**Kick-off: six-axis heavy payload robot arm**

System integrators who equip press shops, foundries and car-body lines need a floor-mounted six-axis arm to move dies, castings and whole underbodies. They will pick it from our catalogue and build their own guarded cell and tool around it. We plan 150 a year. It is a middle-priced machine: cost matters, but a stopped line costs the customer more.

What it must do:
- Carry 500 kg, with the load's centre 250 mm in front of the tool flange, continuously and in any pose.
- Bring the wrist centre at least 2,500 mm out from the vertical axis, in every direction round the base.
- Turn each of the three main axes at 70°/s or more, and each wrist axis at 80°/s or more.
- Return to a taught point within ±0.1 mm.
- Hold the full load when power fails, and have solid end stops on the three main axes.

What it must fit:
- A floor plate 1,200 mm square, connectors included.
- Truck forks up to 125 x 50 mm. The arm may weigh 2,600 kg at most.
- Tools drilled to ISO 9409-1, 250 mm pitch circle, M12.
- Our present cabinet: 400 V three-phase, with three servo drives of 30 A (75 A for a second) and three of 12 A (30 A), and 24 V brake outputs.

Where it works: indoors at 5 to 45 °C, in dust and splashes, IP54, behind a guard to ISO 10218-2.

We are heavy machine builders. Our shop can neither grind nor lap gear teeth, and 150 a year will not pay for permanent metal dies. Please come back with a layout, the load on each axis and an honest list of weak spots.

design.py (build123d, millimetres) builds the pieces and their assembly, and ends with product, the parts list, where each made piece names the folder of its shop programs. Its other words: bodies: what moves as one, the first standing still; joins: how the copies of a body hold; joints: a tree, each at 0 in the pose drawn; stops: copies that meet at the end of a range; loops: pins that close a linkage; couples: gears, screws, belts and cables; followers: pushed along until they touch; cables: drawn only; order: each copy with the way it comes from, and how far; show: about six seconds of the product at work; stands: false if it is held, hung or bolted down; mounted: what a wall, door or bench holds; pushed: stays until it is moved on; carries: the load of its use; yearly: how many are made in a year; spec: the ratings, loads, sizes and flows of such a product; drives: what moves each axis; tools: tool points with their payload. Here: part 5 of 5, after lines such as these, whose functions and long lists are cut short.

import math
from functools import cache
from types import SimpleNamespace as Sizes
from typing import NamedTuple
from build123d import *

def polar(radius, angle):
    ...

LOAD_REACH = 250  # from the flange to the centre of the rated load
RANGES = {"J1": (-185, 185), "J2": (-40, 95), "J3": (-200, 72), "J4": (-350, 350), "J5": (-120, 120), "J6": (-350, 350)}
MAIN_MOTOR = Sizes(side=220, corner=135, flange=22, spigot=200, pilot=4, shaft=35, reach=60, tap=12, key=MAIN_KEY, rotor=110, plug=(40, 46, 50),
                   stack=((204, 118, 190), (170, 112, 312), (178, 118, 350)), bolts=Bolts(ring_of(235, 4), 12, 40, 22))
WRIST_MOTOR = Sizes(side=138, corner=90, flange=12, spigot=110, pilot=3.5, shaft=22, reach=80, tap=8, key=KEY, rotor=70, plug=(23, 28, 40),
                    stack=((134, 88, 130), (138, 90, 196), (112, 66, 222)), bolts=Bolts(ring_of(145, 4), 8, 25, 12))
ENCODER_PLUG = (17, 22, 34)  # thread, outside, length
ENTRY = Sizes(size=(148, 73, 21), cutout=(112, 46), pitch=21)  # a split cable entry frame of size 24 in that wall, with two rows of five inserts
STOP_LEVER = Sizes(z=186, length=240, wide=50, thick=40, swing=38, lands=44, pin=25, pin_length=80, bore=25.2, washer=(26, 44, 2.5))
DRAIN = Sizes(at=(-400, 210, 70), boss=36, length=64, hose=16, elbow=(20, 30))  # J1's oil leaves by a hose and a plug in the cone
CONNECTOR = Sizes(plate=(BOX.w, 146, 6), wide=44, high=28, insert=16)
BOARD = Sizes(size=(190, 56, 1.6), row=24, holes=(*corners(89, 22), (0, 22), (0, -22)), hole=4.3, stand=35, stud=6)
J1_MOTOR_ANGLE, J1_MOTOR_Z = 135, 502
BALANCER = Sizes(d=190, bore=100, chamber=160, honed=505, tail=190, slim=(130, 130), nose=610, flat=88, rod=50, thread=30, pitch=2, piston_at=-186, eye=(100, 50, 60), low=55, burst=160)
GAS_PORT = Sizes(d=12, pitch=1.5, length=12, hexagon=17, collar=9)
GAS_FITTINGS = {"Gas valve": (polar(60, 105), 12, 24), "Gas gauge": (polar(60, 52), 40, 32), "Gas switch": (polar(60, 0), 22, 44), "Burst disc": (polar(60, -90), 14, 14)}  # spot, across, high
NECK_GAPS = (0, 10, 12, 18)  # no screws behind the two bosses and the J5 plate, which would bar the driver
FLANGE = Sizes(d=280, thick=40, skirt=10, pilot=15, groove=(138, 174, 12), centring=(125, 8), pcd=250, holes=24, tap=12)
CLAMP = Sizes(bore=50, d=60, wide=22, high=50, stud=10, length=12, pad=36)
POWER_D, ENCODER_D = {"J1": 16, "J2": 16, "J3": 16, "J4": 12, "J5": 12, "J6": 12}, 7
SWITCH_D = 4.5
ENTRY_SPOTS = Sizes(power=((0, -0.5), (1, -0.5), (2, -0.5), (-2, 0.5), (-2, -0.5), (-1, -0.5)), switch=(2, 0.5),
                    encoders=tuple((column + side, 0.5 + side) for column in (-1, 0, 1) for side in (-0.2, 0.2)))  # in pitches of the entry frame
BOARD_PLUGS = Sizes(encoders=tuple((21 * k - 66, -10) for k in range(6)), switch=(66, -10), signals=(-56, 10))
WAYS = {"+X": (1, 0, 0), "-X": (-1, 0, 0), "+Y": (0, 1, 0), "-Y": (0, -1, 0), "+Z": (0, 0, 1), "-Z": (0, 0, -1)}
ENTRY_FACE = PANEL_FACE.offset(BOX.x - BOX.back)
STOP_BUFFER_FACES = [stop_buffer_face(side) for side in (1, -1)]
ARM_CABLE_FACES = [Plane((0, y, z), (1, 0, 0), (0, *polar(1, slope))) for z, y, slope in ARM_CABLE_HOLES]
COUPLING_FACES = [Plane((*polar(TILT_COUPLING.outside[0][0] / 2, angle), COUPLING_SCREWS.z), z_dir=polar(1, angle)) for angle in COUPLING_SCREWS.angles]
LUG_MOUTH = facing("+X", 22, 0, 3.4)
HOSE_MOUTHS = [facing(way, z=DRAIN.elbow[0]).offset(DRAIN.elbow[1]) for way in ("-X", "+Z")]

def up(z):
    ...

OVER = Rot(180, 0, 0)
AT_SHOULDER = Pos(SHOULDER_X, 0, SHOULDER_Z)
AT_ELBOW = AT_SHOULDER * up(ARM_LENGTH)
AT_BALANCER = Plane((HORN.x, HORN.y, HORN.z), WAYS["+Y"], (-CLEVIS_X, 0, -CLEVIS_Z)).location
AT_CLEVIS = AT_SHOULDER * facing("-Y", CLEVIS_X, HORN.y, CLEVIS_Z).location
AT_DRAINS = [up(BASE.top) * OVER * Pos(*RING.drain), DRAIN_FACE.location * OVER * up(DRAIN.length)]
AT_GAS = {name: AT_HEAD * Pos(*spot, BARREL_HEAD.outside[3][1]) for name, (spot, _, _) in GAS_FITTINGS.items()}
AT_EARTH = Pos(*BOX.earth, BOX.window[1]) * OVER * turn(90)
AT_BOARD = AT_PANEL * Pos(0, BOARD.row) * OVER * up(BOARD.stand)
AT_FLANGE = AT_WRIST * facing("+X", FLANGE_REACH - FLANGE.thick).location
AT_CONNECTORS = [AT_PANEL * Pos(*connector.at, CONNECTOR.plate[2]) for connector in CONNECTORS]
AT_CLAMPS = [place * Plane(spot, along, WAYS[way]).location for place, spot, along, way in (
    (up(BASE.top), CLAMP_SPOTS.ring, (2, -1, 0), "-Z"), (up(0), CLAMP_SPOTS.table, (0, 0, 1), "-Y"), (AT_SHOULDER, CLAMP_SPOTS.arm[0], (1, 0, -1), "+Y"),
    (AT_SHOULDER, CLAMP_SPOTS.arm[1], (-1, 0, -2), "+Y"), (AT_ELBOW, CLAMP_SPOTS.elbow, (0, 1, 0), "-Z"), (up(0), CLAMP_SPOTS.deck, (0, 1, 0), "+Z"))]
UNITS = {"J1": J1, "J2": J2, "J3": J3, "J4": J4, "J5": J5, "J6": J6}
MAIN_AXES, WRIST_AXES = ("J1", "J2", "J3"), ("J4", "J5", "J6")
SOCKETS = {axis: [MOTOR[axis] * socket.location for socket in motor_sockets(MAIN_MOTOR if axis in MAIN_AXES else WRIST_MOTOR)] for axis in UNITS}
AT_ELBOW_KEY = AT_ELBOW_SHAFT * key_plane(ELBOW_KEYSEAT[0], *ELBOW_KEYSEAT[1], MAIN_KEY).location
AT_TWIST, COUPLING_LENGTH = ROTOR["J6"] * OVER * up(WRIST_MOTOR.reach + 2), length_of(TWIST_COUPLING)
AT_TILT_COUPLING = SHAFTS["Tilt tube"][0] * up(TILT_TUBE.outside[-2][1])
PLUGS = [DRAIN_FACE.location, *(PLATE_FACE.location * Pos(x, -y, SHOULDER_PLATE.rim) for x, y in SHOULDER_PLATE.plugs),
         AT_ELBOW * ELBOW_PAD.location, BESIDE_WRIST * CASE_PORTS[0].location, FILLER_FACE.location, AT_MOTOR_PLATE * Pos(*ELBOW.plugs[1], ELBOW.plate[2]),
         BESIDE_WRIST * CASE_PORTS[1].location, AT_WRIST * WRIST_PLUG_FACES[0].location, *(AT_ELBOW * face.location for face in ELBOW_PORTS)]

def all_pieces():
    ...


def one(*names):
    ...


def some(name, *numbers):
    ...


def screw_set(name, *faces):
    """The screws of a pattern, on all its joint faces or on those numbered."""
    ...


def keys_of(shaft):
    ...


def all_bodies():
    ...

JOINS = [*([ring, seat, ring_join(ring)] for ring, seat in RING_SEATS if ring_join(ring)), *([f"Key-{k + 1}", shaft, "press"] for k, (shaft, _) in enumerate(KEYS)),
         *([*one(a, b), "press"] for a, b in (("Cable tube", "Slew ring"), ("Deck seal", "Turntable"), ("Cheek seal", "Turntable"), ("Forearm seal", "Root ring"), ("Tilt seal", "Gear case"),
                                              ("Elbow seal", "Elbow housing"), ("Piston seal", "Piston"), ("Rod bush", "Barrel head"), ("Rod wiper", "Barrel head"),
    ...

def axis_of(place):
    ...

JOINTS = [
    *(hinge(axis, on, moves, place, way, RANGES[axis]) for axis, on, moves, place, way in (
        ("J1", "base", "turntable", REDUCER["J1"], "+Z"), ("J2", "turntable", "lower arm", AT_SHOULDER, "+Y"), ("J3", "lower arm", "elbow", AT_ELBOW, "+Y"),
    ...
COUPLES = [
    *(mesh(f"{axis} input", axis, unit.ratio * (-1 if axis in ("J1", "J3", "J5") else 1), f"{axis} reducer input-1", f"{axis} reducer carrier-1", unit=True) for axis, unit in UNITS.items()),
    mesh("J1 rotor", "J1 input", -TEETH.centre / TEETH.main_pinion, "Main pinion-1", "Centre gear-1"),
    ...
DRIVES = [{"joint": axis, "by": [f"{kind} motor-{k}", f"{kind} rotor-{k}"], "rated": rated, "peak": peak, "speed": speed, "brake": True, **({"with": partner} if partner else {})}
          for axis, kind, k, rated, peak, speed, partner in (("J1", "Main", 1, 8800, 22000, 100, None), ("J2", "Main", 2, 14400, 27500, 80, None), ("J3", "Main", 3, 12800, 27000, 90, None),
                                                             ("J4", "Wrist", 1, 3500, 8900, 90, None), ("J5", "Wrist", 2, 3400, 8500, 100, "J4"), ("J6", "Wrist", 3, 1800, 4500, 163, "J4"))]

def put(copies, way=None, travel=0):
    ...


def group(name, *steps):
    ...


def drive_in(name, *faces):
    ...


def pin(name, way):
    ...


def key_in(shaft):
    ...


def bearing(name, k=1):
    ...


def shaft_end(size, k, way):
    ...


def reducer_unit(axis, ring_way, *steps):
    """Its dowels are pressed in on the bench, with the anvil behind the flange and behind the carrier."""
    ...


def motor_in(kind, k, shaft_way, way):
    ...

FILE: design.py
def cross_unit(k):
    return group(f"cross unit {k}", put(f"Cross shaft-{k}"), put(f"Small shim-{k}", "-Y", 110), put(bearing("Cross", 2 * k - 1), "-Y", 110), put(f"Spacer-{k}", "-Y", 100), put(f"Cross cartridge-{k}", "-Y", 110),
                 put(bearing("Cross", 2 * k), "-Y", 50), key_in(f"Cross shaft-{k}"))


NEAR_NECK_SCREWS = NECK_GAPS[1] - 1
AHEAD, ASTERN = axis_of(AT_BALANCER), axis_of(AT_BALANCER * OVER)
# All screws and the piston rod's threads get thread locker, which also seals those that open into a gear room or the connector box; the gear rooms' joint faces get flange sealant.
# Shafts pass through their seals in a fitting sleeve. At the end the gear rooms get synthetic gear oil, ISO VG 150; those of the wrist drive a third of their volume, so that the gears
# only dip and 50 K of warming makes 0.2 bar. The balancer gets its oil and is charged with the arm upright, and each axis is zeroed on its gauge.
ORDER = [
    # J1, on a stand that leaves the underside open
    reducer_unit("J1", "+Z", pin("Centre gear", "+Z"), put("Centre gear-1", "+Z", 40), drive_in("Centre gear")),
    group("ring", put("Slew ring-1"), put("Cable tube-1", "+Z", 110), put(one("Drain elbow", "Harness clamp", "Grommet"), "-Z", 30)),
    group("turntable", put("Turntable-1"), pin("Shoulder plate", "+Y"), put("Harness clamp-2", "-Y", 20), put("@J1 reducer", "-Z", 200), drive_in("J1 case")),
    group("foot", put("Base-1"), *({"put": [f"Stop buffer-{k + 1}"], "path": [list(face.z_dir * 20), [0, 0, 140]]} for k, face in enumerate(STOP_BUFFER_FACES)),
          put(some("Stop washer", 1, 2), "+Z", 160), put("Stop lever-1", "+Z", 160), put("Stop pin-1", "-X", 90), put("Drain nipple-1", "+X", 20), put("Grease plug-1", "-X", 20),
          drive_in("Earth"), *(put(f"Earth {part}-1", "-Z", 20) for part in ("lug", "lock washer", "nut")),
          pin("Ring", "+Z"), put("@ring", "+Z", 120), drive_in("Ring"), put("@turntable", "+Z", 300), drive_in("J1 carrier")),
    put("@foot"), put("Deck seal-1", "+Z", 40), *(put(copy, "+Z", 30) for copy in ("Grommet-2", "Grease plug-6", "Harness clamp-6")),
    put("Buffer plate-1", "+Z", 70), drive_in("Buffer"), *(put(pad, "+Z", 70) for pad in some("Buffer pad", 1, 2) + one("Slope buffer")), *motor_in("Main", 1, "-Z", "+Z"),
    # J2
    group("arm", put("Lower arm-1"), put(some("Elbow buffer", 1, 2), "+Y", 50), *(put(f"Grommet-{k + 3}", list(face.z_dir), 30) for k, face in enumerate(ARM_CABLE_FACES))),
    put("@arm", "+Z", 560),
    reducer_unit("J2", "-Y", put("Main wheel-1", "+Y", 50), *shaft_end("Large", 4, "+Y")),
    put("@J2 reducer", "+Y", 300), drive_in("J2 case"), drive_in("J2 carrier"),
    put("Stub shaft-1", "-Y", 120), drive_in("Stub"), put("Cheek seal-1", "-Y", 70), put(bearing("Cheek"), "-Y", 60), put("Bearing retainer-1", "-Y", 30), drive_in("Retainer"),
    put("Cheek cover-1", "-Y", 30), drive_in("Cheek cover"), put("Grease hole screw-1", "-Y", 20),
    put("Shoulder plate-1", "+Y", 60), drive_in("Shoulder plate"), put(some("Grease plug", 2, 3), "+Y", 30), *motor_in("Main", 2, "-Y", "+Y"),
    # Balancer
    group("rod", put("Piston rod-1"), put("Piston O-ring-1", ASTERN, 60), put("Piston-1", ASTERN, 70), put("Piston seal-1", AHEAD, 30), put("Guide ring-2", ASTERN, 40), put("Guide ring-1", ASTERN, 30)),
    group("head", put("Barrel head-1"), put("Rod bush-1", AHEAD, 50), put("Rod wiper-1", AHEAD, 20), put("Rod seal-2", ASTERN, 50), put("Rod seal-1", ASTERN, 30),
          put("Head O-ring-1", ASTERN, 30), put(one(*GAS_FITTINGS), AHEAD, 40)),
    group("eye", put("Rod eye-1"), put(bearing("Eye"), "-Y", 60)),
    group("balancer", put("Barrel-1"), put(bearing("Trunnion", 1), "-Y", 40), put(bearing("Trunnion", 2), "+Y", 40), put("@rod", AHEAD, 820), put("@head", AHEAD, 150), drive_in("Barrel head"),
          put("@eye", AHEAD, 50), put("Barrel cap-1", ASTERN, 20), drive_in("Barrel cap"), put("Breather-1", ASTERN, 20)),
    put("@balancer", ASTERN, 920), put("Horn pin-1", "-Y", 130), drive_in("Horn", 1), put("Horn pin-2", "+Y", 130), drive_in("Horn", 2),
    put("Clevis pin-1", "-Y", 120), *shaft_end("Large", 5, "+Y"),
    # J3
    reducer_unit("J3", "+Y"), group("elbow shaft", put("Elbow shaft-1"), put(bearing("Elbow"), "+Y", 30), put("Elbow key-1", axis_of(AT_ELBOW_KEY), 30)),
    group("elbow", put("Elbow housing-1"), pin("Motor plate", "-X"), put("@elbow shaft", "-Y", 320), put("Elbow seal-1", "-Y", 250), put("@J3 reducer", "-Y", 200), drive_in("J3 case"),
          put(some("Grease plug", 4, 10), "+Z", 30), put("Grease plug-11", "-Z", 30), put("Roll seal-1", "-X", 120)),
    put("@elbow", "+Y", 80), drive_in("J3 carrier"), *motor_in("Main", 3, "-Y", "+Y"),
    # J4 and the forearm
    reducer_unit("J4", "-X"), put("@J4 reducer", "+X", 100), drive_in("J4 case"), drive_in("J4 rim"),
    group("root ring", put("Root ring-1"), pin("Root", "+X")), put("@root ring", "+X", 40), drive_in("J4 carrier"), put("Forearm seal-1", "+X", 30),
    group("roll shaft", put("Roll tube-1"), put(bearing("Roll"), "-X", 60), key_in("Roll tube-1"), put("Roll wheel-1", "-X", 50), put("Roll circlip-1", "-X", 20),
          put("Roll O-ring-1", "+X", 60)), put("@roll shaft", "-X", 600),
    group("tilt shaft", put("Tilt tube-1"), put(keys_of("Tilt tube-1")[0], "+Z", 30), put("Tilt wheel-1", "-X", 60), put(bearing("Tube"), "-X", 30)), put("@tilt shaft", "-X", 1070),
    put("Motor plate-1", "-X", 30), drive_in("Motor plate"), put(["Grease plug-7", "Vent plug-1"], "-X", 30), put("Tube seal-1", "-X", 30),
    put(keys_of("Tilt tube-1")[1], "+Z", 30), put("Tilt coupling-1", "+X", 50),
    *(put(f"Coupling screw-{k + 1}", axis_of(AT_TILT_COUPLING * face.location), 20) for k, face in enumerate(COUPLING_FACES)),
    group("forearm tube", put("Forearm tube-1"), pin("Neck", "+X")), put("@forearm tube", "+X", 340), put(screw_set("Root screw"), "+X", 400),
    # Wrist
    group("input cartridge", put("Input cartridge-1"), put("Input seal-1", "+X", 40)),
    group("twist bevel", put("Twist bevel shaft-1"), put("Small shim-3", "-X", 360), put(bearing("Twist", 1), "-X", 360)),  # the shaft stands on its head under the press
    group("input unit", put("Tilt bevel shaft-1"), put(bearing("Input", 1), "-X", 290), put("@input cartridge", "-X", 290), put(bearing("Input", 2), "-X", 70),
          put("Large shim-1", "-X", 50), put("Tilt circlip-1", "-X", 50), put("Twist seal-1", "+X", 40),
          put("@twist bevel", "+X", 360), put(bearing("Twist", 2), "-X", 60), put("Small shim-6", "-X", 50), put("Twist circlip-1", "-X", 50), key_in("Tilt bevel shaft-1")),
    cross_unit(1),
    group("wrist body", put("Wrist body-1"), put("Grease plug-9", "-Z", 30), put("Cartridge shim-1", "-X", 20), put("@input unit", "-X", 290), drive_in("Input cartridge")),
    put("@wrist body", "+X", 120), put(screw_set("Neck screw")[NEAR_NECK_SCREWS:], "+X", 440),
    {"put": screw_set("Neck screw")[:NEAR_NECK_SCREWS], "path": [[200, 0, 0], [0, -120, 0]]}, put("@cross unit 1", "-Y", 80), drive_in("Cross cartridge"),
    reducer_unit("J5", "+Y", put("Small shim-4", "-Y", 40), put("Tilt bevel-1", "-Y", 40), *shaft_end("Small", 3, "-Y")),
    reducer_unit("J6", "-X", put("Small shim-5", "-X", 40), put("Twist bevel-1", "-X", 40), *shaft_end("Small", 4, "-X")),
    group("tilt housing", put("Tilt housing-1"), put("@J5 reducer", "+Y", 120), put("Reducer cover-1", "+Y", 40), drive_in("J5 case"), put(some("Vent plug", 2, 3), "+Y", 30),
          put("@J6 reducer", "+X", 100), drive_in("J6 case"), put("Tool flange-1", "+X", 30), drive_in("J6 carrier")),
    {"put": ["@tilt housing"], "path": [[0, 50, 0], [320, 0, 0]]}, drive_in("J5 carrier"), cross_unit(2), put("@cross unit 2", "-Y", 110),
    # The gear case lies on two pilots, its spigot and the tilt bearing, before its screws go in
    group("gear case", put("Gear case-1"), put("Tilt seal-1", "-Y", 70), *(put(f"Grease plug-{k}", axis_of(PLUGS[k - 1]), 30) for k in (5, 8))),
    put("@gear case", "-Y", 80), put(bearing("Tilt"), "-Y", 60), drive_in("Gear case"),
    group("idler", put("Idler-1"), put(bearing("Idler"), "-Y", 30), put("Idler circlip-1", "-Y", 20), put("Idler pin-1", "+Y", 30)), put("@idler", "-Y", 50), put("Small end washer-7", "-Y", 30), drive_in("Idler"),
    put(some("Side gear", 1, 2), "-Y", 50), *shaft_end("Small", 5, "-Y"), *shaft_end("Small", 6, "-Y"), put("Side cover-1", "-Y", 30), drive_in("Side cover"),
    # Wrist motors
    group("twist shaft", put("Twist shaft-1"), put(bearing("Steady", 1), "-X", 210), put(bearing("Steady", 2), "+X", 210), put("Twist coupling-1", "-X", 50), put("Spline coupling-1", "+X", 50),
          put(some("Spring pin", 1, 2), list(Plane(AT_TWIST).y_dir), 40), put(["Wrist motor-3", "Wrist rotor-3"], "-X", 50)),
    put("@twist shaft", "-X", 1080), drive_in("Wrist motor", 3), *motor_in("Wrist", 1, "+X", "-X"), *motor_in("Wrist", 2, "+X", "-X"),
    # Harness
    *(put(f"Harness clamp-{k + 1}", axis_of(AT_CLAMPS[k]), 20) for k in (2, 3, 4)),
    *(put([f"{'Main' if k < 3 else 'Wrist'} power plug-{k % 3 + 1}", f"Encoder plug-{k + 1}"], axis_of(SOCKETS[axis][0]), 20) for k, axis in enumerate(UNITS)),
    group("panel", put("Connector plate-1"), put(one("Power connector", "Wrist power connector", "Signal connector"), "-X", 40), drive_in("Connector"), put(some("Standoff", *range(1, len(BOARD.holes) + 1)), "+X", 20),
          put("Encoder board-1", "+X", 20), drive_in("Board")),
    put("Cable entry-1", "-X", 140), drive_in("Entry"), put("Panel gasket-1", "-X", 20), put("@panel", "-X", 60), drive_in("Panel"),
]


def held_in(body, k):
    plane = Plane(AT_CLAMPS[k - 1] * up(CLAMP.high))
    return body, plane.origin, plane.x_dir


def run_on(body, place, *points):
    return [(body, place.position + Vector(at), Vector(way).normalized()) for at, way in points]


# Between its clamps on the base and on the turntable the harness is free for 1.7 m, in an open turn and up the cable tube: J1 twists it 110 degrees a metre.
# It hangs in a loop of over a metre at J2, and of 1.55 m at J3, whose full swing backward takes up 1.37; there a spiral sleeve stiffens and shields it; the sleeves are left undrawn
RISER = [*run_on("base", up(0), ((-290, -44, 98), (8, -6, 2))), held_in("base", 1),
         *run_on("base", up(0), ((180, -110, 95), (3, 5, -1)), ((110, 190, 66), (-5, 3, 0)), ((-160, 140, 76), (-2, -5, 1)), ((-95, 4, 126), (5, -1, 3)), ((4, 0, 236), (0, 0, 1))),
         *run_on("turntable", up(0), ((0, 0, J1_MOTOR_Z), (0, 0, 1)))]
TO_DECK = [*RISER, held_in("turntable", 6)]
TRUNK = [*RISER, held_in("turntable", 2),
         *run_on("lower arm", AT_SHOULDER, ((-390, 60, 560), (0, -1, 8)), ((-270, 0, 670), (4, -2, -1))), held_in("lower arm", 3),
         *run_on("lower arm", AT_SHOULDER, ((-68, -50, 428), (5, 0, -2)), ((0, -107, 396), (1, -6, -2)), ((20, -280, 590), (0, -1, 6)), ((70, -320, 860), (0, 0, 1)), ((5, -222, 942), (-3, 4, 0))), held_in("lower arm", 4),
         *run_on("lower arm", AT_SHOULDER, ((-205, -140, 690), (-2, 0, -4)), ((-275, -165, 480), (-1, 0, -8)), ((-335, -105, 360), (-2, 3, 0)), ((-390, -30, 480), (0, 0, 1)),
                 ((-370, -60, 780), (1, -2, 8)), ((-275, -175, 1020), (2, -1, 6))),
         held_in("elbow", 5), *run_on("elbow", AT_ELBOW, ((-225, 90, -220), (-1, 6, 0)))]
BRANCHES = {  # the stations of the trunk that an axis shares, then the ways of its power cable and of its encoder cable
    "J1": (TO_DECK, run_on("turntable", up(0), ((44, 262, 654), (-1, 1, 4))), run_on("turntable", up(0), ((15, 320, 760), (0, 0, 1)))),
    "J2": (TO_DECK, *(run_on("turntable", up(0), ((66, 330, z), (1, 6, 2))) for z in (640, 620))),
    "J3": (TRUNK, *(run_on("elbow", AT_ELBOW, ((-300, y, -130), (0, 1, 2))) for y in (360, 470))),
    **{axis: (TRUNK, *(run_on("elbow", AT_ELBOW, ((-380, y, -215), (-1, 0, 0)), ((x, y, z), (0, 0, 1))) for x, y in ((-460, out), (-509, out + 46))))
       for axis, out, z in (("J4", 180, -130), ("J5", 208, 140), ("J6", 194, 5))},
}


def lane(stations, radius, angle):
    """One cable's place in the bundle, carried along the trunk without a twist."""
    side, last, points = Vector(0, *polar(radius, angle)), Vector(1, 0, 0), []
    for body, at, way in stations:
        side, last = side - (last + way) * (side.dot(way) / (1 + last.dot(way))), way
        points.append((body, at + side, way))
    return points


def terminal(body, place, way=1):
    return body, place.position, Plane(place).z_dir * way


def through_entry(place, spot):
    """From a terminal in the connector box, in an S to its grommet, and on through the wall."""
    start, front, ahead = place.position, ENTRY_FACE.from_local_coords((spot[0] * ENTRY.pitch, spot[1] * ENTRY.pitch, ENTRY.size[2])), Vector(WAYS["+X"])
    chord = (front - start).normalized()
    return run_on("base", up(0), (start, ahead), ((start + front) / 2, chord * 2 * chord.X - ahead), (front, ahead), (front + ahead * 2 * ENTRY.size[2], ahead))


def cable(d, *points):
    return {"d": d, "finish": "black rubber", "through": [[body, [round(v, 1) for v in at], [round(v, 3) for v in way]] for body, at, way in points]}


def all_cables():
    cables, inserts = [], [place * OVER * up(CONNECTOR.insert) for place in AT_CONNECTORS]
    for k, (axis, (shared, power, encoder)) in enumerate(BRANCHES.items()):
        body, main = power[0][0], axis in MAIN_AXES
        cables += [cable(POWER_D[axis], *through_entry(inserts[not main] * Pos(26 * (k % 3 - 1), 0), ENTRY_SPOTS.power[k]), *lane(shared, 9.5 if main else 17, 120 * k + 60 * (not main)), *power,
                         terminal(body, SOCKETS[axis][0] * up((MAIN_MOTOR if main else WRIST_MOTOR).plug[2]), -1)),
                   cable(ENCODER_D, *through_entry(AT_BOARD * Pos(*BOARD_PLUGS.encoders[k], BOARD.size[2]), ENTRY_SPOTS.encoders[k]), *lane(shared, 20.5, 120 * k + (17 if main else -17)), *encoder,
                         terminal(body, SOCKETS[axis][1] * up(ENCODER_PLUG[2]), -1))]
    return [*cables, cable(1, terminal("base", inserts[2]), *run_on("base", AT_BOARD, ((-8, 50, 30), (2, 0, 1)), ((12, 54, 29), (2, 0, -1))),
                           terminal("base", AT_BOARD * Pos(*BOARD_PLUGS.signals, BOARD.size[2]), -1)),
            cable(SWITCH_D, *through_entry(AT_BOARD * Pos(*BOARD_PLUGS.switch, BOARD.size[2]), ENTRY_SPOTS.switch), *lane([*RISER, held_in("turntable", 2)], 22, 36),
                  *run_on("turntable", up(0), ((96, 40, 990), (0, -1, 0))), terminal("balancer barrel", AT_GAS["Gas switch"] * up(GAS_FITTINGS["Gas switch"][2]), -1)),
            cable(DRAIN.hose, *(terminal("base", place * mouth.location, way) for place, mouth, way in zip(AT_DRAINS, HOSE_MOUTHS, (1, -1)))),
            cable(5, terminal("base", inserts[0] * Pos(-53, 13)), *run_on("base", up(0), ((-506, 12, 84), (0, 1, 6))), terminal("base", AT_EARTH * LUG_MOUTH.location, -1)) | {"finish": "green plastic"}]


def under_fitting(name):
    return [round(v, 1) for v in (AT_GAS[name] * up(-GAS_PORT.length - 6)).position]


BURST_PULL = round(BALANCER.burst / 10 * math.pi / 4 * (BALANCER.bore**2 - BALANCER.rod**2), -2)
product = {
    "name": "Six-axis heavy payload robot arm",
    "yearly": 150,
    "pieces": all_pieces(),
    "bodies": all_bodies(),
    "joins": JOINS,
    "joints": JOINTS,
    "loops": [{"between": ["balancer rod", "lower arm"], "at": list(AT_CLEVIS.position), "axis": WAYS["+Y"]}],
    "couples": COUPLES,
    "followers": [{"joint": "stop lever", "between": ["Stop lever-1", "Turntable-1"], "pushed": True}],
    "stops": [{"joint": "stop lever", "at": angle, "between": ["Stop lever-1", f"Stop buffer-{k + 1}"]} for k, angle in enumerate((0, 2 * STOP_LEVER.swing))],
    "drives": DRIVES,
    "tools": [{"on": "Tool flange-1", "at": list((AT_FLANGE * up(FLANGE.thick + LOAD_REACH)).position), "payload_kg": 500}],
    # Supply, all from the controller's cabinet through the three base connectors:
    #   400 V three-phase from six servo drives: J1 to J3 27 A (65 A for under a second) in 4 x 6 mm2 on 70 A contacts, J4 to J6 10 A (25 A) in 4 x 2.5 mm2 on 40 A contacts.
    #   The cabinet holds their fuses. The fourth core earths each motor and the casting that carries it; the base has a wire and a stud of its own.
    #   24 V, 10 A from six brake outputs: a screened pair in each power cable; a brake closes when its output drops.
    #   5 V, 1 A through a 1.5 A fuse on the encoder board, which feeds the six encoders and passes their RS-485 pairs, with the motors' temperatures, to the drives through the ribbon.
    #   3 V from the board's cell, through a resistor and a diode, keeps the encoders' turn counts while the cabinet is off.
    #   24 V, 20 mA through the board to the balancer's pressure switch and back to the stop circuit: low gas or a broken wire stops the arm.
    #   The stop buttons on the cabinet and the pendant open the drives' contactors and the brake outputs. The arm has no fan.
    "cables": all_cables(),
    "order": ORDER,
    "show": [
        {"move": {"J1": -60, "J2": 45, "J3": 5, "J5": 40}, "seconds": 1.3},
        {"move": {"J1": -10, "J2": -25, "J3": 15, "J5": 100, "J6": 180}, "seconds": 1.3},
        {"move": {"J1": 70, "J2": 30, "J3": -35, "J4": 90, "J5": -30, "J6": 0}, "seconds": 1.6},
        {"move": {"J1": 90, "J2": 50, "J3": -10, "J4": 0, "J5": 50, "J6": -90}, "seconds": 1.2},
        {"move": {axis: 0 for axis in RANGES}, "seconds": 1.2},
    ],
    "carries": [{"on": ["Tool flange-1"], "newtons": 4900}],
    "stands": False,
    "mounted": ["Base-1"],
    "spec": {"grams": 2300000,
             "ip": 54,  # motors, plugs, gear rooms and the connector box are sealed; only unbroken cables and a hose lie in the open hollows
             "volts": 400, "loads": [{"in": "Barrel-1", "bar": BALANCER.burst}, *({"on": horn, "newtons": BURST_PULL / 2, "way": AHEAD} for horn in some("Horn pin", 1, 2))],
             "flows": [{"of": "nitrogen", "bar": BALANCER.burst, "in": under_fitting("Gas valve"), "out": under_fitting("Burst disc")}],
             "mates": [["Tool flange-1", f"PCD {FLANGE.pcd}"]]},
}
